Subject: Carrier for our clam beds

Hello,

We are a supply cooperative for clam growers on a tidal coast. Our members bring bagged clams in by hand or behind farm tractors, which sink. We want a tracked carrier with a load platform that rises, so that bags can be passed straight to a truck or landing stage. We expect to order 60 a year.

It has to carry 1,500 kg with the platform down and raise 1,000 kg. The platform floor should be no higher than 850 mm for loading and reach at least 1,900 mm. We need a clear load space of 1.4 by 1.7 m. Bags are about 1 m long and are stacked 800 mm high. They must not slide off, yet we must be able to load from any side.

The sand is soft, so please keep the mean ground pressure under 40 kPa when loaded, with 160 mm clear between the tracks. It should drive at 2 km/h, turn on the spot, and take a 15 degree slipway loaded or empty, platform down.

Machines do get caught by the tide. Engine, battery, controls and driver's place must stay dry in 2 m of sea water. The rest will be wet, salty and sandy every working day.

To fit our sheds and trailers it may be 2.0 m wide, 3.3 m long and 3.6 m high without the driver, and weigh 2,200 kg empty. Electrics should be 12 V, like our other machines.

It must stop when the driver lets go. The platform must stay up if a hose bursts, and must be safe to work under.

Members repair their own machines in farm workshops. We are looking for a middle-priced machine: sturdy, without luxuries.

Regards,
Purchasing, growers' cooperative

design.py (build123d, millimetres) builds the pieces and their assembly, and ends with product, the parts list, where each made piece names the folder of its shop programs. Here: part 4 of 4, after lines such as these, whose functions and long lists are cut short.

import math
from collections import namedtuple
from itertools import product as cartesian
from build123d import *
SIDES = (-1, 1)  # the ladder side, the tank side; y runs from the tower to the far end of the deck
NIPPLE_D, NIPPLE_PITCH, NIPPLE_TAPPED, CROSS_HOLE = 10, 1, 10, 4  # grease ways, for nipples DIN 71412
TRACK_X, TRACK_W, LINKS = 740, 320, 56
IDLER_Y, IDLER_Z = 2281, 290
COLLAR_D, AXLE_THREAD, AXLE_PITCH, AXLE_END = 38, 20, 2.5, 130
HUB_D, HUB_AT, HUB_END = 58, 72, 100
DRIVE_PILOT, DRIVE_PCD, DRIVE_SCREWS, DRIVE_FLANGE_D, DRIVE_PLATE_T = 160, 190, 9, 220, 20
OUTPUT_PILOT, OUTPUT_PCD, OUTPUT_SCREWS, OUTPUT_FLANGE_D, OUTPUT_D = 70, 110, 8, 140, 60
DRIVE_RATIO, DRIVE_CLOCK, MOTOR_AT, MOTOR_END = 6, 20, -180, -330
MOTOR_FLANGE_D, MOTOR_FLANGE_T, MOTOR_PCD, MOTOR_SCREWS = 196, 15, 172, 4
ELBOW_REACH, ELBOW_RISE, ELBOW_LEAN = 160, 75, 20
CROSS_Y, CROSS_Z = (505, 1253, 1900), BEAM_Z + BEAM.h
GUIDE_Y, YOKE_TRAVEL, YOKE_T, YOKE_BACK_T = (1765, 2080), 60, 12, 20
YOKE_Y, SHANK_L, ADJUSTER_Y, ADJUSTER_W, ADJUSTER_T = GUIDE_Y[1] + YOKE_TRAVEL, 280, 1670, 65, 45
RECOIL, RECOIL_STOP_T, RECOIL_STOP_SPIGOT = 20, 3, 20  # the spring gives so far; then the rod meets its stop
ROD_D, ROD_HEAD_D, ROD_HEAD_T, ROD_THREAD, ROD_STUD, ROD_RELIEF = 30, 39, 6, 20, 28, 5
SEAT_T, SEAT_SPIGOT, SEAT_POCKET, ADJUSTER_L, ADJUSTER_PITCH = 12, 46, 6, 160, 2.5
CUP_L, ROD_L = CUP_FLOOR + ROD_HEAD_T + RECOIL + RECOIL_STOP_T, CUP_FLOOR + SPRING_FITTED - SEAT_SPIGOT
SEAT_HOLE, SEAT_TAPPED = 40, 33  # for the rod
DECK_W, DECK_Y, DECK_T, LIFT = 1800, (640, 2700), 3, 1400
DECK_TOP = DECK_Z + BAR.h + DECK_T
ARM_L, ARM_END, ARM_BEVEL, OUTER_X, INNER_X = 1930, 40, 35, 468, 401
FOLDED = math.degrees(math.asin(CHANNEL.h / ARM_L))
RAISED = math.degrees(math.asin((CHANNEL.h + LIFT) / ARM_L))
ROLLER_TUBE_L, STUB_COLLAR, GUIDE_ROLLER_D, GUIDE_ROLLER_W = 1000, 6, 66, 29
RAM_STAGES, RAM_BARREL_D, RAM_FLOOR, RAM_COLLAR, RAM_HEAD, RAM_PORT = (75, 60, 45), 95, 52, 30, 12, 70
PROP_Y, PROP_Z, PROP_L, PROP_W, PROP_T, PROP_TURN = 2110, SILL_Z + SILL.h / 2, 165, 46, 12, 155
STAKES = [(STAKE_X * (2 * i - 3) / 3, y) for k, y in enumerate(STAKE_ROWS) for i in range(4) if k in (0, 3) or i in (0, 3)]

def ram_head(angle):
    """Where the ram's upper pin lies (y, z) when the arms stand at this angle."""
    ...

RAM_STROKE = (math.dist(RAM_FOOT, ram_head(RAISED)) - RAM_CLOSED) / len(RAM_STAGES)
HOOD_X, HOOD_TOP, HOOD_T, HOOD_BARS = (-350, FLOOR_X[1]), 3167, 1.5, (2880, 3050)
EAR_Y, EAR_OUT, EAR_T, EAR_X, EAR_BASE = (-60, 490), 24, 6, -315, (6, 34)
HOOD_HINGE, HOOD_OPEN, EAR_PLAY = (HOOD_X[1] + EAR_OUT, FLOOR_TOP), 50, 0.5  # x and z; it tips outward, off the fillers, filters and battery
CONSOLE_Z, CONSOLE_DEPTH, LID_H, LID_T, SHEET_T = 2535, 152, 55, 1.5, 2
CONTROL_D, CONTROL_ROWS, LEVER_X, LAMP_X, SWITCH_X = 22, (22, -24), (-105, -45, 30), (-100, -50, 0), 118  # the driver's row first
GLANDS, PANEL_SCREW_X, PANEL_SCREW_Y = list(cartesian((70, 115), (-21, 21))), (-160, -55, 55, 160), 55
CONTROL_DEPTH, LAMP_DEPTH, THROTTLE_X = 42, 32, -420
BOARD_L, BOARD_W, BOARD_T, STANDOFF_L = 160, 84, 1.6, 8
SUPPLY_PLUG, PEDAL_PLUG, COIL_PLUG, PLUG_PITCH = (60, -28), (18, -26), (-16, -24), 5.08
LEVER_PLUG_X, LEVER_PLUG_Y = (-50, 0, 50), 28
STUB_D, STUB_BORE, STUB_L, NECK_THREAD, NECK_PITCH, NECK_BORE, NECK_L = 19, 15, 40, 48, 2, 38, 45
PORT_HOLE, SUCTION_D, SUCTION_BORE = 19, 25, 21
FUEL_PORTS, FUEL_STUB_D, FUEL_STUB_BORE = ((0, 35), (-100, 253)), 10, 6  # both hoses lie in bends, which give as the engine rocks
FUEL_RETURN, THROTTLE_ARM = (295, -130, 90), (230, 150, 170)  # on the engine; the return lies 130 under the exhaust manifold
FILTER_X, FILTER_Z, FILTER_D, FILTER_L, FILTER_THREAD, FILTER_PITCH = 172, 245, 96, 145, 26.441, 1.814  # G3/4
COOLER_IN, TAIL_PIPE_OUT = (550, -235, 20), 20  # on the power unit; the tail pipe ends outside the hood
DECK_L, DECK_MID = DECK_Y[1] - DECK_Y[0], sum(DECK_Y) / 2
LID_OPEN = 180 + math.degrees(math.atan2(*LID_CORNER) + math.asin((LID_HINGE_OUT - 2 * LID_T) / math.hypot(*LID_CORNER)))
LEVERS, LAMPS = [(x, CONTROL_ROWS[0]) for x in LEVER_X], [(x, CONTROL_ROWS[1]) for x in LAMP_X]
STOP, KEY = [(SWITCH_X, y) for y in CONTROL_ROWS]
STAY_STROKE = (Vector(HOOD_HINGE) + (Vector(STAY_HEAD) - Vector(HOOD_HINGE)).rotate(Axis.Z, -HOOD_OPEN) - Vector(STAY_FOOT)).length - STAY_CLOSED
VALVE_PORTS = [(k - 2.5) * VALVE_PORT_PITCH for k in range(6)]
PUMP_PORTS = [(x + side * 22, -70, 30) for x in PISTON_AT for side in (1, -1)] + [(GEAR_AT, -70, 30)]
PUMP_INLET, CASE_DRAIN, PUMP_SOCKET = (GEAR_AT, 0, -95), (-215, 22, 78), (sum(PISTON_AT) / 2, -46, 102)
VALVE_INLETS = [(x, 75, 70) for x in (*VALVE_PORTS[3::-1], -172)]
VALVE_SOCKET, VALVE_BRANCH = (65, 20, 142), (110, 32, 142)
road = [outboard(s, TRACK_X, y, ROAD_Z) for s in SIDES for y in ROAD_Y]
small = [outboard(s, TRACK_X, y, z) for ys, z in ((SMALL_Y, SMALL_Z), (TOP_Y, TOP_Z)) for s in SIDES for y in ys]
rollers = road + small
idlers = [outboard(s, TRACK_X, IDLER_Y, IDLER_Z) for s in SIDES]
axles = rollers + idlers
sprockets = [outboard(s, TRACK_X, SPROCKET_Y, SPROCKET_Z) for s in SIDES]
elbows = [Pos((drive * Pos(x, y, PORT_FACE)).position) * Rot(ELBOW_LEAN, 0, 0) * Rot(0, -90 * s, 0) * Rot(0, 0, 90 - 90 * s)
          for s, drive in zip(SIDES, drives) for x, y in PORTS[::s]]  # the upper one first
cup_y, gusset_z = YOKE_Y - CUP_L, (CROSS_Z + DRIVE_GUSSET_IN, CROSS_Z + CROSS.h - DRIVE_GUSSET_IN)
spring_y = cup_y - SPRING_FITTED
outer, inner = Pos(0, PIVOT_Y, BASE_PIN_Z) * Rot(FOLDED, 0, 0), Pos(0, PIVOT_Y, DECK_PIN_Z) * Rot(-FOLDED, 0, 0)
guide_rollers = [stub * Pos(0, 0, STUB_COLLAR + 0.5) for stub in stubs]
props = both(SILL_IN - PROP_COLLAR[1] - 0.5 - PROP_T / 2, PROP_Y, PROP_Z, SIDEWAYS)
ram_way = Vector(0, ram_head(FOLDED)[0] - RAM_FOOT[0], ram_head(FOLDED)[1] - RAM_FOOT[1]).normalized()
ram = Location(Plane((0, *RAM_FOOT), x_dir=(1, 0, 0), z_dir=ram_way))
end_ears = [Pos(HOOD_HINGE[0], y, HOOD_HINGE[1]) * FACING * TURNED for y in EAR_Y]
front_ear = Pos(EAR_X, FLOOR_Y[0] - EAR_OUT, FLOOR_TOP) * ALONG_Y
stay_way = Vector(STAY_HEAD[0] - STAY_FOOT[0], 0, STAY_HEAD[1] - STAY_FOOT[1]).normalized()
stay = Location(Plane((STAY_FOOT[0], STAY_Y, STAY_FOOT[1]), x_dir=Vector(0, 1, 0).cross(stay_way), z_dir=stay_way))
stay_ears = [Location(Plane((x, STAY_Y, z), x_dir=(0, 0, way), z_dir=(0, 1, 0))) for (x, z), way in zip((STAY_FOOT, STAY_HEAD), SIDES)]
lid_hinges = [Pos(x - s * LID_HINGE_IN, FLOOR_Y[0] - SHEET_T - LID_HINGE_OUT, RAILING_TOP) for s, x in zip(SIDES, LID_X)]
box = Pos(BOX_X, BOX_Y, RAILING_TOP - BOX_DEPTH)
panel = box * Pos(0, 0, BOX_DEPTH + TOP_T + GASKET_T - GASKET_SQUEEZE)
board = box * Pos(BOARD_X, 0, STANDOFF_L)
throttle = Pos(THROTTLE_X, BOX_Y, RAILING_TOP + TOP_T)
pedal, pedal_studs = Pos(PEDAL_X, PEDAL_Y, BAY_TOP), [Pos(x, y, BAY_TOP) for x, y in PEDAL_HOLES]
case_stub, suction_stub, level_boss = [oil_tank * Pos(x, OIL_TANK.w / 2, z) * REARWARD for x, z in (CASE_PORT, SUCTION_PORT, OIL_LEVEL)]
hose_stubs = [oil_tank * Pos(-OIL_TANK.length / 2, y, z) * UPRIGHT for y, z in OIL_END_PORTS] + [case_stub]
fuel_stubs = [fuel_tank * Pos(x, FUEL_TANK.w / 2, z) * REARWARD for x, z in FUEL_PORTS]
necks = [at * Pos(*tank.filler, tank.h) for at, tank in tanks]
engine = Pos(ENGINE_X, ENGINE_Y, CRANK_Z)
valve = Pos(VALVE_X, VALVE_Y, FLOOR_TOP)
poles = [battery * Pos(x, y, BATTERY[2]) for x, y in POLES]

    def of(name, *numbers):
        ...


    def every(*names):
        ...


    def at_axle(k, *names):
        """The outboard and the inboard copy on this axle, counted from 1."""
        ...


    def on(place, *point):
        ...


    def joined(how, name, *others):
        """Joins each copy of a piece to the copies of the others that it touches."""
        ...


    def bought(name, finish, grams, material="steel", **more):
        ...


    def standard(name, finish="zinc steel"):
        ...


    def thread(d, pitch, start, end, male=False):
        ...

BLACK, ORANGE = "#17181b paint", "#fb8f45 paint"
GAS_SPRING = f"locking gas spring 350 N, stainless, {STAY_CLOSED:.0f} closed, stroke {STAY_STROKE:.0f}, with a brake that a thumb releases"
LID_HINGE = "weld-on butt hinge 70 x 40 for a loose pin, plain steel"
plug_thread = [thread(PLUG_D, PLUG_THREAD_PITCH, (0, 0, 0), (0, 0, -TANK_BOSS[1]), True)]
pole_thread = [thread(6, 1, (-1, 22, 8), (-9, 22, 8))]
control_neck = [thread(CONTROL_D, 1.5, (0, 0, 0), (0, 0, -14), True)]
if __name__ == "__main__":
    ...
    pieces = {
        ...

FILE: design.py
        "Sight glass": bought("oil level sight glass M16 x 1.5, with sealing ring", "brass", 20, "brass", threads=plug_thread),
        "Gas spring rod": bought(GAS_SPRING, "chrome", 400, "stainless steel 316"),
        "Gas spring tube": bought(GAS_SPRING, "stainless steel", 480, "stainless steel 316"),
        "Fixed leaf": bought(f"outer leaf of a {LID_HINGE}", ORANGE, 31),
        "Lid leaf": bought(f"inner leaf of a {LID_HINGE}", ORANGE, 24),
        "Hinge pin": bought("knurled hinge pin 4 x 70, stainless", "stainless steel", 7, "stainless steel 316"),
        "Battery": bought("starter battery 12 V 60 Ah, case L2", "black plastic", 15500, "PP"),
        "Isolator": bought("battery pole isolator switch 12 V 250 A", "red plastic", 220, "brass", threads=pole_thread),
        "Fuse box": bought("battery pole fuse box 12 V, 200 A and 10 A fuses", "black plastic", 180, "brass", threads=pole_thread),
        "Pole screw": standard("ISO4017 M6x20"),
        "Control lever": bought("single-axis fingertip joystick, 5 k potentiometer and off-centre contact, spring centred, IP67", "black plastic", 70,
                                "PA6", threads=control_neck),
        "Hand throttle": bought("vernier hand throttle with its Bowden cable, self-locking", "black plastic", 250, threads=control_neck),
        "Foot switch": bought("dead-man foot switch 12 V 10 A, IP67", "yellow paint", 450, "aluminium"),
        "Key switch": bought("ignition key switch 12 V 30 A, off - run - glow - start, IP65", "chrome", 90, "zinc", threads=control_neck),
        "Stop button": bought("latching emergency stop button 12 V 10 A, IP65", "red plastic", 60, "PA6", threads=control_neck),
        "Warning lamp": bought("LED panel lamp 12 V 0.2 W, IP65", "red plastic", 20, "PC", threads=control_neck),
        "Control nut": bought("panel nut M22 x 1.5", "black plastic", 3, "PA6", threads=[thread(CONTROL_D, 1.5, (0, 0, 0), (0, 0, 6))]),
        "Gland nut": bought("gland lock nut M16 x 1.5", "black plastic", 2, "PA6", threads=[thread(16, 1.5, (0, 0, 0), (0, 0, 5))]),
        "Roller washer": bought("large washer 8.4 x 40 x 3, stainless", "stainless steel", 28, "stainless steel 316"),
        "Roller screw": standard("ISO4017 M8x16"),
        "Cable gland": standard("GLAND M16", "black plastic"),
        "Standoff": standard("STANDOFF M3x8"),
        "Board screw": standard("ISO7045 M3x6"),
        "Panel screw": standard("ISO7380 M4x8"),
        "Adjusting screw": standard("ISO4017 M20x160"),
        "Adjuster nut": standard("ISO4032 M20"),
        # the screws of the drives and sprockets are of class 10.9
        "Drive screw": standard("ISO4017 M12x35", BLACK),
        "Sprocket screw": standard("ISO4017 M16x40", BLACK),
        "Motor screw": standard("ISO4017 M10x30", BLACK),
        "Flag screw": standard("ISO4017 M6x12"),
        "Ram flag screw": standard("ISO4017 M8x20"),
        "Ear bolt": standard("ISO4017 M8x25"),
        "Ear nut": standard("ISO7040 M8"),
        "Latch bolt": standard("ISO4017 M8x25", ORANGE),
        "Wing nut": standard("DIN315 M8"),
        "Oil tank bolt": standard("ISO4017 M8x40"),
        "Fuel tank bolt": standard("ISO4017 M8x50"),
        "Mount bolt": standard("ISO4017 M10x50"),
        "Engine bolt": standard("ISO4017 M10x20"),
        "Pump bolt": standard("ISO4017 M10x30"),
        "Valve bolt": standard("ISO4017 M8x65"),
        "Valve nut": standard("ISO7040 M8"),
        "Stud": standard("STUD M6x16"),
        "Strap nut": standard("ISO7040 M6"),
        "Pedal nut": standard("ISO7040 M6"),
        "Battery pad": bought("self-adhesive EPDM foam strip 30 x 12", "black rubber", 10, "foam"),
    }

    pieces["Adjuster block"]["threads"] = [thread(20, ADJUSTER_PITCH, (0, 0, ADJUSTER_T / 2), (0, 0, -ADJUSTER_T / 2))]
    pieces["Spring seat"]["threads"] = [thread(ROD_THREAD, ADJUSTER_PITCH, (0, 0, SEAT_T + SEAT_SPIGOT), (0, 0, SEAT_T + SEAT_SPIGOT - SEAT_TAPPED))]
    pieces["Spring rod"]["threads"] = [thread(ROD_THREAD, ADJUSTER_PITCH, (0, 0, ROD_L + ROD_STUD), (0, 0, ROD_L + ROD_RELIEF), True)]
    pieces["Roller shaft"]["threads"] = [*[thread(AXLE_THREAD, AXLE_PITCH, (0, 0, s * AXLE_END), (0, 0, s * (HUB_END + 2)), True) for s in SIDES],
                                         thread(NIPPLE_D, NIPPLE_PITCH, (0, 0, AXLE_END), (0, 0, AXLE_END - NIPPLE_TAPPED))]

    # ---- bodies and joints
    X, Y, Z = Vector(1, 0, 0), Vector(0, 1, 0), Vector(0, 0, 1)
    HANDS = ("left", "right")
    wheels = [at_axle(k, "Road wheel") for k in range(1, len(road) + 1)] + [at_axle(k, "Small wheel") for k in range(1, len(small) + 1)]
    bodies, joints, couples, stops = {"chassis": of("Track beam")}, [], [], []

    def joint(name, kind, carrier, moved, place, axis=X, **more):
        bodies[name] = moved
        joints.append({"name": name, "type": kind, "on": carrier, "moves": name, "at": place.position, "axis": axis, **more})

    def turned(travel):
        """The degrees through which an adjusting screw turns for this travel."""
        return 360 * travel / ADJUSTER_PITCH

    adjuster_out = spring_y - SEAT_T + SEAT_POCKET - (ADJUSTER_Y - ADJUSTER_T) + 2
    for n, hand in enumerate(HANDS, 1):
        axle, sprocket, track = len(rollers) + n, f"{hand} sprocket", f"Rubber track-{n}"
        joint(sprocket, "hinge", "chassis", [*of("Sprocket", n), *of("Reducer output", n),
                                             *of("Sprocket screw", *range((n - 1) * OUTPUT_SCREWS + 1, n * OUTPUT_SCREWS + 1))], sprockets[n - 1])
        joint(f"{hand} motor", "hinge", "chassis", of("Motor rotor", n), sprockets[n - 1])
        # the lock nut jams the screw in the block's thread; it is slackened first, and backs out with the screw
        # the screw moves the whole recoil pack, and so needs only the track's pull
        joint(f"{hand} adjuster", "screw", "chassis", [f"Adjusting screw-{n}", f"Adjuster nut-{n}"], idlers[n - 1], Y, pitch=ADJUSTER_PITCH,
              range=[turned(-adjuster_out), 0], comes_out=True, holds_by=[f"Adjusting screw-{n}", f"Adjuster block-{n}"])
        joint(f"{hand} tensioner", "slide", "chassis",
              [*of("Yoke shank", n), *of("Yoke back", n), *of("Recoil stop", n), *of("Spring cup", n),
               *at_axle(n, "Yoke cheek", "Idler spacer", "Idler inner ring"), *of("Roller shaft", axle), *of("Grease nipple", axle),
               *at_axle(axle, "Wheel nut", "Seal sleeve")], idlers[n - 1], Y, range=[-YOKE_TRAVEL, 0], after={f"{hand} adjuster": turned(-YOKE_TRAVEL)})
        joint(f"{hand} recoil", "slide", f"{hand} tensioner", [f"Spring seat-{n}", f"Spring rod-{n}"], idlers[n - 1], Y, range=[0, RECOIL])
        joint(f"{hand} idler", "hinge", f"{hand} tensioner", [*of("Idler", n), *at_axle(n, "Idler outer ring"), *at_axle(axle, "Lip seal")],
              idlers[n - 1])
        joint(f"{hand} prop", "hinge", "chassis", of("Service prop", n), props[n - 1], range=[0, PROP_TURN], holds_by="hand",
              after={"deck lift": RAISED - FOLDED})
        couples += [{"follows": f"{hand} motor", "drive": sprocket, "ratio": DRIVE_RATIO, "between": [f"Motor rotor-{n}", f"Reducer output-{n}"],
                     "unit": True},
                    {"follows": f"{hand} idler", "drive": sprocket, "between": [f"Idler-{n}", f"Sprocket-{n}"], "belt": track}]
        stops += [{"joint": f"{hand} tensioner", "at": -YOKE_TRAVEL, "between": [f"Yoke back-{n}", f"Tensioner guide-{n}"]},
                  {"joint": f"{hand} tensioner", "at": 0, "between": [f"Idler-{n}", track]},
                  {"joint": f"{hand} adjuster", "at": 0, "between": [f"Adjusting screw-{n}", f"Spring seat-{n}"]},
                  {"joint": f"{hand} recoil", "at": 0, "between": [f"Spring rod-{n}", f"Spring cup-{n}"]},
                  {"joint": f"{hand} recoil", "at": RECOIL, "between": [f"Spring rod-{n}", f"Recoil stop-{n}"]},
                  *[{"joint": f"{hand} prop", "at": end, "between": [f"Service prop-{n}", f"Prop rest-{n}"]} for end in (0, PROP_TURN)]]
        own = [k for k, at in enumerate(rollers, 1) if at.position.X * SIDES[n - 1] > 0]
        for count, k in enumerate(own, 1):
            joint(f"{hand} roller {count}", "hinge", "chassis",
                  [*of("Roller shaft", k), *of("Grease nipple", k), *wheels[k - 1],
                   *at_axle(k, "Bearing inner ring", "Wheel spacer", "Seal sleeve", "Wheel nut")], rollers[k - 1])
            couples.append({"follows": f"{hand} roller {count}", "drive": sprocket, "between": [wheels[k - 1][2 - n], f"Sprocket-{n}"],
                            "belt": track})

    pin_nipple = dict(zip(every("Pivot pin", "Ram pin", "Deck pin"), of("Grease nipple")[len(axles):]))
    joint("deck lift", "hinge", "chassis", [*every("Outer arm", "Outer tie"), "Roller tube-1", *at_axle(1, "Stub axle", "Roller washer", "Roller screw"),
                                            *[copy for name in ("Arm doubler", "Arm plug", "Arm boss", "Pivot bush") for copy in of(name, 1, 2, 3, 4)]],
          outer, range=[0, RAISED - FOLDED])
    joint("inner arms", "hinge", "deck lift", [*every("Inner arm", "Inner tie", "Ram beam"), "Roller tube-2",
                                               *[copy for name in ("Arm doubler", "Arm plug", "Arm boss", "Pivot bush") for copy in of(name, 5, 6, 7, 8)],
                                               *at_axle(2, "Stub axle", "Roller washer", "Roller screw", "Ram lug", "Pivot pin", "Pin flag",
                                                        "Flag screw", "Pivot shim"), "Ram pin-2", "Ram pin flag-2", "Ram flag screw-2",
                                               *[pin_nipple[copy] for copy in ("Pivot pin-3", "Pivot pin-4", "Ram pin-2")]],
          outer * Pos(0, ARM_L / 2, 0))
    joint("deck", "hinge", "inner arms", [*every("Deck side", "Deck bar", "Deck plate", "Deck sleeve", "Deck hanger", "Deck pin", "Stake socket",
                                                 "Socket floor", "Stake", "Stake cap"), *of("Lift rail", 3, 4),
                                          *at_axle(3, "Pin flag", "Flag screw", "Pivot shim"), *[pin_nipple[copy] for copy in of("Deck pin")]], inner)
    for n, at in enumerate(guide_rollers, 1):
        joint(f"guide roller {n}", "hinge", "deck lift" if n <= 2 else "inner arms", [f"Guide roller-{n}", f"Roller bush-{n}"], at)
    joint("ram", "hinge", "chassis", of("Ram barrel"), ram)
    ram_parts = ["Ram barrel-1", "Ram first stage-1", "Ram second stage-1", "Ram plunger-1"]
    for n, carrier in enumerate(("ram", "ram stage 1", "ram stage 2"), 1):
        joint(f"ram stage {n}", "slide", carrier, [ram_parts[n]], ram, ram_way, range=[0, RAM_STROKE])
    unlatched = 360 * (25 - 2 * EAR_T) / 1.25
    joint("hood latch", "screw", "chassis", of("Wing nut"), front_ear, Z, pitch=1.25, range=[0, unlatched], comes_out=True,
          holds_by=["Wing nut-1", "Hood ear-6"])
    joint("hood", "hinge", "chassis", [*every("Hood upright", "Hood long bar", "Hood short bar", "Hood panel", "Hood end panel", "Hood roof"),
                                       *of("Hood ear", 3, 4, 6, 8), "Ear bolt-4", "Ear nut-4"], end_ears[0], Y, range=[0, HOOD_OPEN],
          after={"hood latch": unlatched}, holds_by=["Gas spring tube-1", "Gas spring rod-1"])
    joint("gas spring", "hinge", "chassis", of("Gas spring rod"), stay, Y)
    joint("gas spring stroke", "slide", "gas spring", of("Gas spring tube"), stay, stay_way, range=[0, STAY_STROKE])
    joint("console lid", "hinge", "chassis", every("Console lid", "Lid end", "Lid leaf"), lid_hinges[0], range=[0, LID_OPEN], holds_by="hand")
    stops += [{"joint": "deck lift", "at": 0, "between": ["Lift rail-3", "Lift rail-1"]},
              {"joint": "hood latch", "at": 0, "between": ["Wing nut-1", "Hood ear-6"]},
              {"joint": "hood", "at": 0, "between": ["Hood long bar-1", "Floor bar-1"]},
              {"joint": "hood", "at": HOOD_OPEN, "between": ["Gas spring tube-1", "Gas spring rod-1"]},
              *[{"joint": "console lid", "at": end, "between": ["Console lid-1", "Console shield-1"]} for end in (0, LID_OPEN)]]

    loops = [*[{"between": ["deck" if n <= 2 else "chassis", f"guide roller {n}"], "type": "slot", "along": Y,
                "at": (at * Pos(0, 0, GUIDE_ROLLER_W / 2)).position, "axis": X}
               for n, at in enumerate(guide_rollers, 1)],
             {"between": ["ram stage 3", "inner arms"], "at": (0, *ram_head(FOLDED)), "axis": X},
             {"between": ["gas spring stroke", "hood"], "at": stay_ears[1].position, "axis": Y}]

    # ---- joins: all welds are MAG fillets, but the hood's and console's sheets are stitched, and the stainless pins TIG welded (309L to steel);
    # every screw that goes into a tapped hole of the running gear, the lift or the power pack is set in thread locker;
    # the wheel nuts are tightened to 200 N m and no more, as the shafts' ends are relieved and bored for grease
    WELDS = [  # a piece, and those that it is welded to
        ("Track beam", "Cross member", "Tensioner guide", "Adjuster block", "Drive plate", "Road saddle", "Deep saddle", "Top saddle", "Beam plug"),
        ("Cross member", "Cross member cap", "Drive plate", "Leg", "Guard stringer"),
        ("Rear cross member", "Tensioner guide", "Leg", "Ram lug"),
        ("Drive gusset", "Drive plate", "Cross member"),
        ("Roller housing", "Road saddle", "Deep saddle", "Top saddle", "Track keel"),
        ("Leg", "Leg gusset", "Tail gusset"),
        ("Sill", "Leg", "Leg gusset", "Tail gusset", "Front bar", "Sill tie", "Lift rail", "Prop pin", "Prop rest", "Post gusset"),
        ("Sill cap", "Sill", "Front bar"),
        ("Guard bar", "Guard stringer", "Guard plug"),
        ("Lift rail", "Base sleeve", "Rail cheek", "Deck sleeve", "Deck bar"),
        ("Rail cheek", "Base sleeve"),
        ("Yoke back", "Yoke shank", "Yoke cheek", "Recoil stop"),
        ("Outer arm", "Outer tie", "Arm doubler", "Arm plug"),
        ("Inner arm", "Inner tie", "Ram beam", "Arm doubler", "Arm plug"),
        ("Ram beam", "Ram lug"),
        ("Roller tube", "Stub axle"),
        ("Pin flag", "Pivot pin", "Deck pin"),
        ("Ram pin flag", "Ram pin"),
        ("Deck bar", "Deck side", "Deck plate", "Deck hanger"),
        ("Deck plate", "Deck side", "Stake socket"),
        ("Deck hanger", "Deck sleeve"),
        ("Socket floor", "Stake socket", "Deck bar"),
        ("Stake", "Stake cap"),
        ("Post", "Sill", "Front bar", "Post gusset", "Long tie", "Side tie", "Ladder tie", "Floor bar", "Floor bearer", "Shelf arm", "Shelf tie"),
        ("Ladder tie", "Side tie"),
        ("Ladder rail", "Ladder tie", "Rung", "Floor bearer"),
        ("Floor bar", "Floor bearer", "Valve bearer", "Tank bearer", "Bay plate"),
        ("Floor bearer", "Floor joist", "Engine joist", "Shelf hanger"),
        ("Floor joist", "Valve bearer", "Tank bearer"),
        ("Battery tray", "Engine joist", "Floor joist"),
        ("Shelf hanger", "Shelf arm", "Shelf tie"),
        ("Shelf arm", "Shelf edge", "Shelf sleeve"),
        ("Mount sleeve", "Engine joist"),
        ("Floor sleeve", "Valve bearer", "Tank bearer"),
        ("Railing post", "Bay plate", "Cross rail", "Console rail", "Seat rail", "Seat edge", "Console shield", "Post plug"),
        ("Seat edge", "Seat rail", "Seat plate"),
        ("Seat plate", "Seat rail"),
        ("Console lid", "Lid end", "Lid leaf"),
        ("Console shield", "Fixed leaf"),
        ("Console top", "Cross rail", "Console rail", "Control box", "Control box side"),
        ("Control box", "Control box side"),
        ("Hood upright", "Hood long bar", "Hood short bar", "Hood panel"),
        ("Hood short bar", "Hood long bar", "Hood end panel"),
        ("Hood roof", "Hood long bar"),
        ("Oil tank shell", "Oil tank front", "Oil tank back", "Oil tank side", "Tank pad", "Filler neck"),
        ("Oil tank side", "Oil tank front", "Oil tank back"),
        ("Fuel tank shell", "Fuel tank end", "Fuel tank side", "Tank pad", "Filler neck"),
        ("Fuel tank side", "Fuel tank end"),
    ]
    boss_arms = [*of("Outer arm"), *of("Outer arm"), *of("Inner arm"), *of("Inner arm")]
    ear_seats = ["Floor bearer-6", "Floor bearer-6", "Hood end panel-1", "Hood end panel-1", "Floor bar-1", "Hood panel-1", "Engine joist-2",
                 "Hood short bar-6"]
    bearing_seats = [seat for seat in every("Roller housing", "Idler") for _ in SIDES]

    def paired(how, first, second):
        return [[a, b, how] for a, b in zip(first, second)]

    joins = [
        *[join for row in WELDS for join in joined("weld", *row)],
        *paired("weld", of("Arm boss"), boss_arms), *paired("weld", of("Roller tube", 1, 1, 2, 2), every("Outer arm", "Inner arm")),
        *paired("weld", of("Hood ear"), ear_seats), ["Latch bolt-1", "Hood ear-5", "weld"],
        *paired("weld", every("Hose stub", "Suction stub", "Fuel stub"),
                [wall for wall in every("Oil tank front", "Oil tank side", "Fuel tank side") for _ in SIDES]),
        *paired("weld", of("Tank boss"), every("Oil tank back", "Fuel tank shell", "Oil tank side")),
        *joined("press", "Reducer case", "Reducer bearing", "Face seal"),
        *paired("press", of("Pivot bush"), of("Arm boss")), *paired("press", of("Roller bush"), of("Guide roller")),
        *paired("press", every("Bearing outer ring", "Idler outer ring"), bearing_seats), *paired("press", of("Lip seal"), bearing_seats),
        *paired("press", of("Seal sleeve"), every("Wheel spacer", "Idler spacer")),
        *paired("press", every("Bearing inner ring", "Idler inner ring"), [shaft for shaft in of("Roller shaft") for _ in SIDES]),
        *paired("press", of("Hinge pin"), of("Fixed leaf")), *joined("press", "Control box", "Standoff"),
        *joined("press", "Stud", "Battery tray", "Bay plate"),
        *joined("glue", "Battery pad", "Battery strap"), *paired("rests", of("Stake"), of("Socket floor")),
        *joined("clamp", "Battery", "Isolator", "Fuse box")]

    # ---- order of assembly
    def put(what, way=None, travel=100):
        what = [what] if isinstance(what, str) else what
        return {"put": what} if way is None else {"put": what, "from": way, "travel": travel}

    def mirrored(what, travel=100, way=X):
        """Copies that alternate left and right, each from its own side."""
        return [put(what[0::2], -way, travel), put(what[1::2], way, travel)]

    def group(name, *steps):
        return {"group": name, "steps": list(steps)}

    def onto_axles(numbers, travel, *names):
        """These pieces onto both ends of the axles."""
        steps = []
        for side in SIDES:
            ends_here = [2 * k - (axles[k - 1].position.X * side > 0) for k in numbers]
            steps.append(put([copy for name in names for copy in of(name, *ends_here)], X * side, travel))
        return steps

    roller_numbers = range(1, len(rollers) + 1)
    inner_y, OPEN = Y.rotate(Axis.X, -FOLDED), 40  # the inner frame is pushed through the outer one at this angle, and then folded
    chassis_steps = [
        put("Cross member-1"), put(of("Track beam"), -Z), put("Cross member-2", Z), put(of("Tensioner guide"), Z), put("Rear cross member-1", Z),
        put(of("Beam plug", 1, 2), -Y, 20), put(of("Beam plug", 3, 4), Y, 20),
        *mirrored(of("Cross member cap"), 30), put(of("Adjuster block"), Z), put(of("Drive plate"), Z, 200), put(of("Drive gusset"), -Y, 60),
        put(every("Road saddle", "Deep saddle"), -Z), put(of("Top saddle"), Z), put(of("Roller housing", *range(1, 17)), -Z),
        put(of("Roller housing", *range(17, 21)), Z), put(of("Track keel"), -Z, 55), put(of("Ram lug", 1, 2), -Y), put(of("Guard stringer"), -Y),
        put("Guard bar-1", -Y), *mirrored(of("Guard plug"), 20), put(of("Leg"), Z), put(of("Sill"), Z), put("Front bar-1", -Y), put(of("Sill tie"), Z),
        *mirrored(of("Sill cap", 1, 2), 30), put(of("Sill cap", 3, 4), Y, 30), *mirrored(every("Leg gusset", "Tail gusset"), 60, -X),
        put(of("Lift rail", 1, 2), Z), *mirrored(of("Base sleeve"), 60, -X), *mirrored(of("Rail cheek"), 60, -X),
        *mirrored(every("Prop pin", "Prop rest"), 60, -X)]
    gear_steps = [put(of("Roller shaft", *roller_numbers), X, 210), *onto_axles(roller_numbers, 90, "Bearing inner ring", "Bearing outer ring"),
                  *onto_axles(roller_numbers, 75, "Lip seal", "Seal sleeve"), *onto_axles(roller_numbers, 75, "Wheel spacer")]
    for side in SIDES:
        gear_steps.append(put([pair[rollers[k].position.X * side < 0] for k, pair in enumerate(wheels)], X * side, 90))
    gear_steps += onto_axles(roller_numbers, 50, "Wheel nut")
    for n, side in enumerate(SIDES, 1):
        axle, hub_ends = len(rollers) + n, ((2 * n - 1, X * side), (2 * n, X * -side))
        gear_steps += [
            group(f"idler {n}", put(f"Idler-{n}"), put(f"Roller shaft-{axle}", X, 210),
                  *[put([f"Idler inner ring-{k}", f"Idler outer ring-{k}"], way, 90) for k, way in hub_ends],
                  *onto_axles([axle], 75, "Lip seal", "Seal sleeve"), *[put(f"Idler spacer-{k}", way, 75) for k, way in hub_ends]),
            group(f"yoke {n}", put(f"Yoke back-{n}"), put(f"Recoil stop-{n}", -Y, 20), put(f"Yoke shank-{n}", -Y, 300),
                  put(at_axle(n, "Yoke cheek"), Y), put(f"@idler {n}", Y, 250), *onto_axles([axle], 35, "Wheel nut")),
            # the discs are packed with marine grease; a press holds them while the rod is screwed home, set in thread locker
            group(f"recoil pack {n}", put(f"Spring rod-{n}"), put(f"Spring cup-{n}", -Y, 360), put(f"Recoil spring-{n}", -Y, 350),
                  put(f"Spring seat-{n}", -Y, 60)),
            group(f"adjuster {n}", put(f"Adjusting screw-{n}"), put(f"Adjuster nut-{n}", Y, ADJUSTER_L)),
            put(f"@adjuster {n}", -Y, adjuster_out), put(f"@recoil pack {n}", Y, 400), put(f"@yoke {n}", Y, 330),
            put([f"Grease nipple-{k}" for k, at in enumerate(axles, 1) if at.position.X * side > 0], X * side, 20),
            {"put": [*of("Reducer case", n), *of("Reducer output", n), *at_axle(n, "Reducer bearing"), *of("Face seal", n), *of("Travel motor", n),
                     *of("Motor rotor", n)], "path": [X * -side * 88, -Z * 300]},
            put(of("Drive screw", *range((n - 1) * DRIVE_SCREWS + 1, n * DRIVE_SCREWS + 1)), X * side, 60),
            put(of("Motor screw", *range((n - 1) * MOTOR_SCREWS + 1, n * MOTOR_SCREWS + 1)), X * -side, 200),
            put(at_axle(n, "Port adaptor"), X * -side, 20), *[put([f"Port elbow-{k}", f"Union nut-{k}"], X * -side, 20) for k in (2 * n - 1, 2 * n)],
            put(f"Sprocket-{n}", X * side),
            put(of("Sprocket screw", *range((n - 1) * OUTPUT_SCREWS + 1, n * OUTPUT_SCREWS + 1)), X * side, 60),
            {"put": [f"Rubber track-{n}"], "in_place": "wound"}]  # an endless belt, levered over the wheels with the idler drawn back

    def pinned(name, pin_copy, flag_copy, screw, way, travel, nipple_way=1):
        return [group(name, put(flag_copy), put(pin_copy, -way, 20)), put("@" + name, way, travel), put(screw, way, 30),
                put(pin_nipple[pin_copy], way * nipple_way, 20)]

    def plugged(along, *numbers):
        """The plugs of a frame's front and rear ends."""
        return [put(of("Arm plug", *numbers[:2]), -along, 40), put(of("Arm plug", *numbers[2:]), along, 40)]

    def rollers_on(*numbers):
        steps = []
        for n, side in zip(numbers, SIDES):
            steps += [group(f"guide roller {n}", put(f"Guide roller-{n}"), put(f"Roller bush-{n}", X * -side, 40)),
                      put(f"@guide roller {n}", X * side, 50), put(f"Roller washer-{n}", X * side, 30), put(f"Roller screw-{n}", X * side, 30)]
        return steps

    lift_steps = [
        group("inner frame", put("Inner arm-1"), put([*of("Inner tie"), "Ram beam-1"], X), put("Inner arm-2", X), put("Roller tube-2", X, 1000),
              put(of("Arm doubler", 5, 6), -Z), put(of("Arm doubler", 7, 8), Z), put(of("Ram lug", 3, 4), inner_y),
              *mirrored(of("Stub axle", 3, 4), 60), *mirrored(of("Arm boss", 5, 6, 7, 8), 70), *plugged(inner_y, 5, 6, 7, 8),
              *mirrored(of("Pivot bush", 5, 6, 7, 8), 70), *rollers_on(3, 4)),
        group("deck", put("Deck side-1"), put(of("Deck bar"), X), put("Deck side-2", X), put("Deck plate-1", Z), put(of("Stake socket"), Z),
              put(of("Socket floor"), -Z, 30), put(of("Lift rail", 3, 4), -Z), *mirrored(of("Deck sleeve"), 60, -X),
              *mirrored(of("Deck hanger"), 60, -X)),
        group("scissor", put("Outer arm-1"), put(of("Outer tie"), X), put("Outer arm-2", X), put("Roller tube-1", X, 1050),
              put(of("Arm doubler", 1, 2), -Z), put(of("Arm doubler", 3, 4), Z), *mirrored(of("Stub axle", 1, 2), 60),
              *mirrored(of("Arm boss", 1, 2), 70), *mirrored(of("Arm boss", 3, 4), 70, -X), *plugged(Y.rotate(Axis.X, FOLDED), 1, 2, 3, 4),
              *mirrored(of("Pivot bush", 1, 2), 70), *mirrored(of("Pivot bush", 3, 4), 70, -X), *rollers_on(1, 2),
              {**put("@inner frame", inner_y.rotate(Axis.X, -OPEN), 1200), "turn": {"at": on(outer, 0, ARM_L / 2, 0), "axis": X, "angle": -OPEN}},
              put(of("Pivot shim", 3, 4), Z),
              *[step for n, side in zip((3, 4), SIDES)
                for step in pinned(f"centre pin {n}", f"Pivot pin-{n}", f"Pin flag-{n}", f"Flag screw-{n}", X * -side, 140)],
              {"put": ["@deck"], "path": [-Y * 130, Z * 300]}, put(of("Pivot shim", 5, 6), -Y),
              *[step for n, side in enumerate(SIDES, 1)
                for step in pinned(f"deck pin {n}", f"Deck pin-{n}", f"Pin flag-{n + 4}", f"Flag screw-{n + 4}", X * side, 190, -1)]),
        put("@scissor", Y, 2150), put(of("Pivot shim", 1, 2), -Y, 45),
        *[step for n, side in enumerate(SIDES, 1)
          for step in pinned(f"base pin {n}", f"Pivot pin-{n}", f"Pin flag-{n}", f"Flag screw-{n}", X * side, 140)],
        {"put": ram_parts, "path": [(0, -60, -80), -Z * 500]},
        *[step for n in (1, 2) for step in pinned(f"ram pin {n}", f"Ram pin-{n}", f"Ram pin flag-{n}", f"Ram flag screw-{n}", -X, 100)],
        *[step for copies_here in (of("Service prop"), of("Roller washer", 5, 6), of("Roller screw", 5, 6)) for step in mirrored(copies_here, 30, -X)]]

    tower_steps = [
        group("console top", put("Control box-1"), put(of("Standoff"), -Z, 20), *mirrored(of("Control box side"), 20, Y), put("Console top-1", Z, 20)),
        group("bay plate", put("Bay plate-1"), put(of("Stud", 3, 4), -Z, 20)),
        group("battery tray", put("Battery tray-1"), put(of("Stud", 1, 2), -Z, 20)),
        group("tower", put("Floor bar-1"), put(of("Floor bearer"), Y), put("Floor bar-2", Y), put(every("Floor joist", "Engine joist"), Z),
              put(every("Valve bearer", "Tank bearer"), Z), put(every("Mount sleeve", "Floor sleeve"), Z), put(of("Hood ear", 1, 2), X, 40),
              put("Hood ear-5", -Y, 40), put("Latch bolt-1", -Z, 30), put("Hood ear-7", Z, 40),
              put(every("Post", "Shelf hanger"), -Z), put(of("Long tie"), -Z), put(of("Side tie"), -Z),
              put("Shelf tie-1", -X), put(of("Shelf arm"), X), put(of("Shelf sleeve"), Z), put("Shelf edge-1", X), put(of("Ladder rail"), -Z),
              put(of("Rung"), -X), put(of("Ladder tie"), -Z), put(of("Post gusset"), X, 60),
              put("@bay plate", Z, 30), put("@battery tray", Z, 30), put(of("Railing post"), Z), put(of("Post plug"), Z, 20),
              put(of("Cross rail", 1, 3), Z, 400),
              put(["Console rail-1", *of("Seat rail", 1, 3)], Z, 400), put("Seat edge-1", -Y, 60), put("Seat plate-1", Z, 400),
              put(of("Cross rail", 2, 4), Z), put(["Console rail-2", "Seat rail-2"], Z), put("Console shield-1", -Y, 200),
              put(of("Fixed leaf"), -Y, 20), put("@console top", Z, 120)),
        put("@tower", Z, 300)]

    def tank(name, open_side, fittings, pad_numbers, neck):
        return [put(f"{name} side-1", open_side, 30), put(f"Filler neck-{neck}", Z, 30), put(of("Tank pad", *pad_numbers), -Z, 30),
                *[put(fitting, way, travel) for fitting, way, travel in fittings]]

    power_steps = [
        group("oil tank", put("Oil tank shell-1"), put("Oil tank front-1", -Y, 30), put("Oil tank back-1", Y, 30),
              *tank("Oil tank", -X, [(of("Hose stub", 1, 2), -Y, 20), (["Hose stub-3", "Suction stub-1", "Tank boss-3"], -X, 20), ("Tank boss-1", Y, 20),
                                     ("Drain plug-1", Y, 20), ("Sight glass-1", -X, 20), ("Filler cap-1", Z, 30)], (1, 2), 1)),
        put("@oil tank", X, 300), put(of("Oil tank bolt"), -Z, 60),
        put(of("Engine mount"), Z), put(of("Mount bolt"), -Z, 60),
        group("power unit", put(every("Engine", "Fan", "Radiator", "Silencer", "Air cleaner")), put("Triple pump-1", -X, 60),
              put(of("Pump bolt"), -X, 22)),
        put("@power unit", Z, 800), put(of("Engine bolt"), Z, 25),
        group("fuel tank", put("Fuel tank shell-1"), *mirrored(of("Fuel tank end"), 30),
              *tank("Fuel tank", Y, [(of("Fuel stub"), Y, 20), ("Tank boss-2", -Z, 20), ("Fuel cap-1", Z, 390)], (3, 4), 2)),
        put("@fuel tank", -Y, 300), put(of("Fuel tank bolt"), -Z, 60), put("Drain plug-2", -Z, 20),
        put("Valve bank-1", Z, 700), put(of("Valve bolt"), -Z, 70), put(of("Valve nut"), Z, 20), put("Return filter-1", Z, 30),
        put("Battery-1", Z, 700), group("strap", put("Battery strap-1"), put("Battery pad-1", -Z, 220)), put("@strap", Z, 220),
        put(of("Strap nut"), Z, 20), put("Isolator-1", Z, 30), put("Pole screw-1", X, 25), put("Fuse box-1", Z, 30), put("Pole screw-2", X, 25),
        put("Foot switch-1", Z, 30), put(of("Pedal nut"), Z, 20), put(of("Cable gland"), -Z, 20), put(of("Gland nut"), Z, 15),
        put("Valve driver board-1", Z, 110), put(of("Board screw"), Z, 20), put("Hand throttle-1", Z, 50), put("Control nut-9", -Z, 40),
        group("panel", put("Instrument panel-1"), put(every("Control lever", "Key switch", "Stop button", "Warning lamp"), Z, 60),
              put(of("Control nut")[:-1], -Z, 50)),
        put("Panel gasket-1", Z, 20), put("@panel", Z, 60), put(of("Panel screw"), Z, 20),
        group("console lid", put("Console lid-1"), *mirrored(of("Lid end"), 20), put(of("Lid leaf"), -Y, 20)),
        put("@console lid", Z), put(of("Hinge pin"), -X, 80),
        group("hood", put("Hood upright-1"), put(of("Hood long bar", 1, 2), X), put("Hood upright-3", X), put(of("Hood short bar"), Y),
              put(of("Hood upright", 2, 4), Y), put(of("Hood long bar", 3, 4), Y), *mirrored(of("Hood panel"), 30, Y),
              put("Hood end panel-1", X, 30), put("Hood roof-1", Z, 30), put(of("Hood ear", 3, 4), X, 30), put("Hood ear-6", -Y, 30),
              put("Hood ear-8", -Z, 30)),
        put(every("Gas spring rod", "Gas spring tube"), Y, 30), put("Ear bolt-3", -Y, 30), put("Ear nut-3", Y, 20),
        {**put("@hood", Z + X * 0.2, 750), "turn": {"at": end_ears[0].position, "axis": Y, "angle": 10}},
        put(of("Ear bolt", 1, 2), -Y, 30), put(of("Ear nut", 1, 2), Y, 16), put("Ear bolt-4", -Y, 30), put("Ear nut-4", Y, 16),
        put("Wing nut-1", Z, 20),

        *[step for n in range(1, len(STAKES) + 1)
          for step in (group(f"stake {n}", put(f"Stake-{n}"), put(f"Stake cap-{n}", Z, 20)), put(f"@stake {n}", Z, 80))]]

    # ---- hoses and wires
    def cable(d, finish, leaves, arrives, *points, ends_on="chassis"):
        points = [Vector(point) for point in points]
        runs = [(b - a).normalized() for a, b in zip(points, points[1:])]
        ways = [leaves, *[(a + b).normalized() for a, b in zip(runs, runs[1:])], arrives]
        carriers = ["chassis"] * len(runs) + [ends_on]
        return {"d": d, "finish": finish, "through": [list(stay) for stay in zip(carriers, points, ways)]}

    def through_gland(d, finish, gland, offset, outside, inside):
        """From its terminal to a gland, up through it, and on to a terminal in the control box; each part is a way and points."""
        x, y = GLANDS[gland][0], GLANDS[gland][1] + offset
        first, last = cable(d, finish, outside[0], Z, *outside[1:], on(box, x, y, -45)), cable(d, finish, Z, inside[-1], on(box, x, y, 8), *inside[:-1])
        return {**first, "through": first["through"] + last["through"]}

    def up_console(y, z):
        """Under the console's cheek, and up its corner."""
        return [(HOOD_X[0], y, z), (-400, y, z), (-440, y, z + 45), (-442, y, 2650), (-445, y, 2860)]

    def behind(x, y, depth=CONTROL_DEPTH):
        return on(panel, x, y, SHEET_T - depth)

    HOSE, OIL_LINE, SHEATH, LIVE = "black rubber", ORANGE, "black plastic", "red plastic"
    ports = [on(valve, x, 0, -12) for x in VALVE_PORTS]
    unions = [on(at, ELBOW_RISE, 0, ELBOW_REACH) for at in elbows]
    tips = [on(at, 0, 0, STUB_L) for at in (*hose_stubs, suction_stub, *fuel_stubs)]
    supply_pins = [on(board, SUPPLY_PLUG[0] + s * PLUG_PITCH / 2, SUPPLY_PLUG[1], BOARD_T) for s in SIDES]

    # Tracks, 220 bar: each piston section (46 l/min) runs in a closed circuit, pump - valve bank - travel motor and back; above 120 bar on
    #   both, the power limiter cuts the flow. The charge pump (12 l/min, 20 bar) keeps both circuits full, feeds the servos and lifts the spring
    #   brakes; what the circuits don't lose leaves them by the flushing valves.
    # Lift, 130 bar: the gear section's 7 l/min go to the ram through one hose, past a relief valve of their own; a load-holding valve lowers it.
    # The charge pump and the gear section alone draw from the tank: 21 l/min, at 1 m/s in the 21 mm bore, up 0.35 m. All of it comes back under
    #   the oil's level, by valve bank - filter - cooler (cold, by the cooler's bypass) and by the drain from the top of the pump's case.
    # The pressure hoses in the hood, beside the driver, lie in burst sleeves (ISO 3457).
    # Rail 1, 12 V, 200 A fuse: battery (60 Ah, charged by the 40 A alternator) - starter, by two 35 mm2 cables; the isolator is in the return.
    #   From the starter's terminal a 6 mm2 lead feeds the glow plugs (30 A) through their relay and its 40 A fuse.
    # Rail 2, 12 V, 10 A fuse: battery - stop button - key switch, by two 2.5 mm2 wires. The key switch feeds the fuel solenoid (1 A) and the
    #   relays of starter (2 A) and glow plugs (0.3 A) through the engine harness; the three lamps (oil pressure, coolant heat, charge; their
    #   senders are in the same harness) by a two-core lead each; and plug J1 of the board.
    # Rail 3, 12 V, 7.5 A fuse on the board, then the foot switch on J6: the pump's four coils and the lift valve's two (1.5 A each, three at a
    #   time), switched by Q1 to Q6 through plug J2 and the eight-core valve harness. Foot off, no coil has power, whatever the board does.
    # Rail 4, 5 V, 60 mA, from the board's regulator: the controller, and the levers on J3 to J5, by a four-core lead each. A sound lever gives
    #   0.4 to 4.6 V and a broken core 0 or 5 V; an axis moves only within that band, and while the lever's off-centre contact is closed.
    # The stop button opens rail 2: the engine stops, the pumps and the spool centre, the spring brakes close, and the ram's valve holds the deck.
    # The hand throttle sets 900 to 2600 rpm by a Bowden cable. The fan is on the engine's belt. There are no encoders: it is driven by hand.
    cables = [
        cable(20, HOSE, -Z, -Z, ports[0], (-180, -80, 2225), (-140, -60, 1980), (-90, -20, 1690), (-10, 40, 1400), (15, 110, 1130), (0, 150, 950),
              (-75, 165, 815), (-210, 172, 680), (-325, 174, 550), unions[0]),
        cable(20, HOSE, -Z, -Z, ports[1], (-130, -105, 2220), (-110, -105, 1930), (-90, -60, 1640), (-110, 30, 1350), (-135, 100, 1095),
              (-170, 130, 915), (-245, 135, 740), (-330, 140, 570), unions[1]),
        cable(20, HOSE, -Z, -Z, ports[2], (-95, -130, 2215), (-120, -135, 1975), (-190, -90, 1690), (-265, 10, 1395), (-305, 120, 1145),
              (-275, 170, 985), (-190, 200, 845), (-10, 200, 730), (200, 185, 640), (330, 176, 530), unions[2]),
        cable(20, HOSE, -Z, -Z, ports[3], (5, -110, 2265), (15, -130, 2070), (-20, -140, 1850), (-85, -110, 1640), (-155, -20, 1445),
              (-200, 80, 1225), (-190, 150, 1040), (-100, 198, 890), (100, 172, 765), (290, 138, 610), unions[3]),
        cable(16, OIL_LINE, -Z, -X, ports[4], (75, -50, 2395), (200, 60, 2395), (400, 240, 2330), (480, 320, 2150), (488, 340, 1900),
              (505, 330, 1350), (465, 310, 950), (370, 390, 720), (260, 500, 500), (180, 750, 380), (150, CROSS_Y[1], 350), (200, 1620, 350),
              on(ram, RAM_BARREL_D / 2 + 30, 0, RAM_PORT), ends_on="ram"),
        cable(32, OIL_LINE, -X, Z, tips[3], (420, 95, 2155), (300, 35, 2235), (170, 10, 2320), (20, 100, 2365), (-150, 260, 2415),
              on(engine, *PUMP_INLET)),  # suction
        cable(26, OIL_LINE, -X, X, on(engine, *CASE_DRAIN), (-262, 344, 2715), (-290, 346, 2600), (-270, 345, 2440), (-170, 320, 2345),
              (-30, 250, 2305), (150, 160, 2290), (330, 130, 2280), tips[2]),  # the pump's drain
        *[cable(d, HOSE, -Y, -Y, on(engine, *port), on(valve, *inlet)) for d, port, inlet in zip((26, 26, 26, 26, 20), PUMP_PORTS, VALVE_INLETS)],
        cable(26, HOSE, Y, X, on(valve, FILTER_X, 75, FILTER_Z - 24), (144, 72, 2702), (232, 108, 2695), (350, 100, 2686), on(engine, *COOLER_IN)),  # to the cooler
        cable(26, OIL_LINE, -Y, Y, on(engine, 595, -245, -95), (637, -20, 2552), (640, -108, 2498), (636, -144, 2412), (626, -116, 2333), tips[1]),  # its bypass
        cable(26, OIL_LINE, -Y, Y, on(engine, 595, -245, 328), (610, -40, 2920), (578, -95, 2700), (578, -130, 2420), (590, -150, 2205), tips[0]),  # from the cooler
        cable(14, HOSE, Y, Z, tips[4], on(engine, 295, -145, -60)),  # fuel
        cable(14, HOSE, -Y, -Y, on(engine, *FUEL_RETURN), tips[5]),  # its return
        cable(7, SHEATH, -Z, X, on(throttle, 0, 0, -CONTROL_DEPTH), (-418, -100, 2980), (-400, -10, 2850), (-310, 150, 2820), (-170, 380, 2850),
              (30, 475, 2850), on(engine, *THROTTLE_ARM)),  # the throttle's Bowden cable
        cable(10, LIVE, Z, Y, on(poles[1], 0, -40, 26), (-60, 430, 2800), (-15, 250, 2805), (60, 130, 2775), (175, 108, 2745),
              on(engine, 185, -150, 70)),  # starter
        cable(5, LIVE, X, Y, on(engine, 192, -145, 70), on(engine, 218, -155, 110), on(engine, 200, -160, 150), on(engine, 190, -130, 158)),  # glow relay
        cable(10, SHEATH, X, X, on(poles[0], 14, -45, 9), (-190, 470, 2718), (-90, 410, 2748), on(engine, 0, 80, 90)),  # earth
        through_gland(4, LIVE, 3, 2.2, (-X, on(poles[1], -22, -45, 17), (-165, 450, 2698), (-295, 410, 2690), (-320, 330, 2640), (-312, 200, 2540),
                                        (-308, 0, 2500), (-312, -95, 2494), *up_console(-122.8, 2494)), (behind(*STOP) + Y * 4, Z)),
        through_gland(4, SHEATH, 3, -2.2, (-X, on(poles[0], -14, -45, 9), (-310, 450, 2685), (-327, 330, 2634), (-306, 200, 2533), (-302, 0, 2500),
                                           (-307, -98, 2494), *up_console(-127.2, 2494)),
                      (on(box, 100, 4, 28), on(box, 45, -4, 26), on(box, 14, -24, 28), supply_pins[1], -Z)),
        through_gland(8, SHEATH, 0, 0, (-X, on(valve, *VALVE_SOCKET), (-200, -72, 2627), (-285, -120, 2570), *up_console(-155, 2506)),
                      (on(box, 56, -21, 42), on(box, 0, -16, 52), on(box, -55, -21, 45), on(board, *COIL_PLUG, BOARD_T), -Z)),  # valve harness
        cable(7, SHEATH, Y, Y, on(valve, *VALVE_BRANCH), (40, 30, 2655), (-30, 150, 2745), on(engine, *PUMP_SOCKET)),  # its branch to the pump
        through_gland(6, SHEATH, 2, 0, (-Y, on(engine, 120, -125, 165), (60, 100, 2830), (-200, 60, 2780), (-285, 0, 2640), (-308, -95, 2548),
                                        *up_console(-140, 2520)), (behind(*KEY), Z)),  # engine harness
        through_gland(6, SHEATH, 1, 0, (-Y, on(pedal, 0, -45, 16), (-640, -130, 2520), (-635, -158, 2620), (-610, -158, 2860)),
                      (on(box, 56, 18, 36), on(box, 0, 4, 40), on(box, -30, -18, 32), on(board, *PEDAL_PLUG, BOARD_T), -Z)),  # foot switch
        cable(3, LIVE, -Z, Z, behind(*STOP) - Y * 5, on(box, SWITCH_X + 4, 0, 50), behind(*KEY) + Y * 6),
        cable(3, LIVE, -Z, -Z, behind(*KEY) - X * 6, on(box, 95, -32, 48), on(box, 20, -35, 42), supply_pins[0]),
        *[cable(3, SHEATH, -Z, -Z, behind(*lever), on(board, x, LEVER_PLUG_Y, BOARD_T)) for lever, x in zip(LEVERS, LEVER_PLUG_X)],
        *[cable(3, SHEATH, -Z, Z, behind(*KEY) - Y * 6, on(box, 100, -35, 56), behind(*lamp, LAMP_DEPTH) + Vector(25, -8, -16),
                behind(*lamp, LAMP_DEPTH)) for lamp in LAMPS]]

    TURN, LIFT_TORQUE = 360, 45000
    product = {
        "name": "Tracked beach clam carrier", "yearly": 60, "pieces": pieces, "bodies": bodies, "joins": joins, "joints": joints, "loops": loops,
        "couples": couples, "stops": stops,
        "springs": [{"copy": f"Recoil spring-{n}", "from": [f"{hand} recoil", (side * TRACK_X, spring_y, IDLER_Z)],
                     "to": [f"{hand} tensioner", (side * TRACK_X, cup_y, IDLER_Z)]}
                    for n, (side, hand) in enumerate(zip(SIDES, HANDS), 1)],
        # tracks: 250 cm3 x 6 give 3000 N m at 140 bar and 4720 N m at 220 bar; 46 l/min give 31 rpm, or 2 km/h
        # lift: folded, the first stage gives 45 kN m at 120 bar, and 49 kN m (57 kN) at its relief of 130 bar, where 1000 kg need 24 kN m;
        #   the last stage gives 22 to 20 kN m where they need 20 to 16, so that the deck stalls there under 1150 kg; its 2.6 l take 22 s
        "drives": [*[{"joint": f"{hand} sprocket", "by": [f"Travel motor-{n}", f"Motor rotor-{n}"], "rated": 3000, "peak": 4720, "speed": 186,
                      "brake": True} for n, hand in enumerate(HANDS, 1)],
                   {"joint": "deck lift", "by": ram_parts[:2], "rated": LIFT_TORQUE, "peak": 49000, "speed": 2, "brake": True}],
        "tools": [{"on": "Deck plate-1", "at": (0, DECK_MID, DECK_TOP), "payload_kg": 1000}],
        "carries": [{"on": ["Deck plate-1"], "newtons": 15000}, {"on": ["Seat plate-1"], "newtons": 1000}],
        "cables": cables,
        "order": chassis_steps + tower_steps + gear_steps + lift_steps + power_steps,
        "show": [{"move": {"left sprocket": TURN, "right sprocket": TURN}, "seconds": 2, "steady": True},
                 {"move": {"deck lift": RAISED - FOLDED}, "seconds": 2}, {"move": {"deck lift": 0}, "seconds": 1.5},
                 {"move": {"left sprocket": 1.5 * TURN, "right sprocket": 0.5 * TURN}, "seconds": 1.5}],
        "spec": {"grams": 1900000, "size": [DECK_W, None, None], "volts": 12,
                 "work": [{"drive": "deck lift", "by": "fluid", "out": "deck lift", "travel": RAISED - FOLDED, "rated": 1000 * LIFT_TORQUE}],
                 "flows": [{"of": name, "bar": 0, "in": on(neck, 12, 0, 10), "out": on(stub, 0, 0, STUB_L - 5), "bore": bore}
                           for name, neck, stub, bore in (("oil", necks[0], suction_stub, SUCTION_BORE - 1),
                                                          ("diesel fuel", necks[1], fuel_stubs[0], FUEL_STUB_BORE - 1))]},
    }
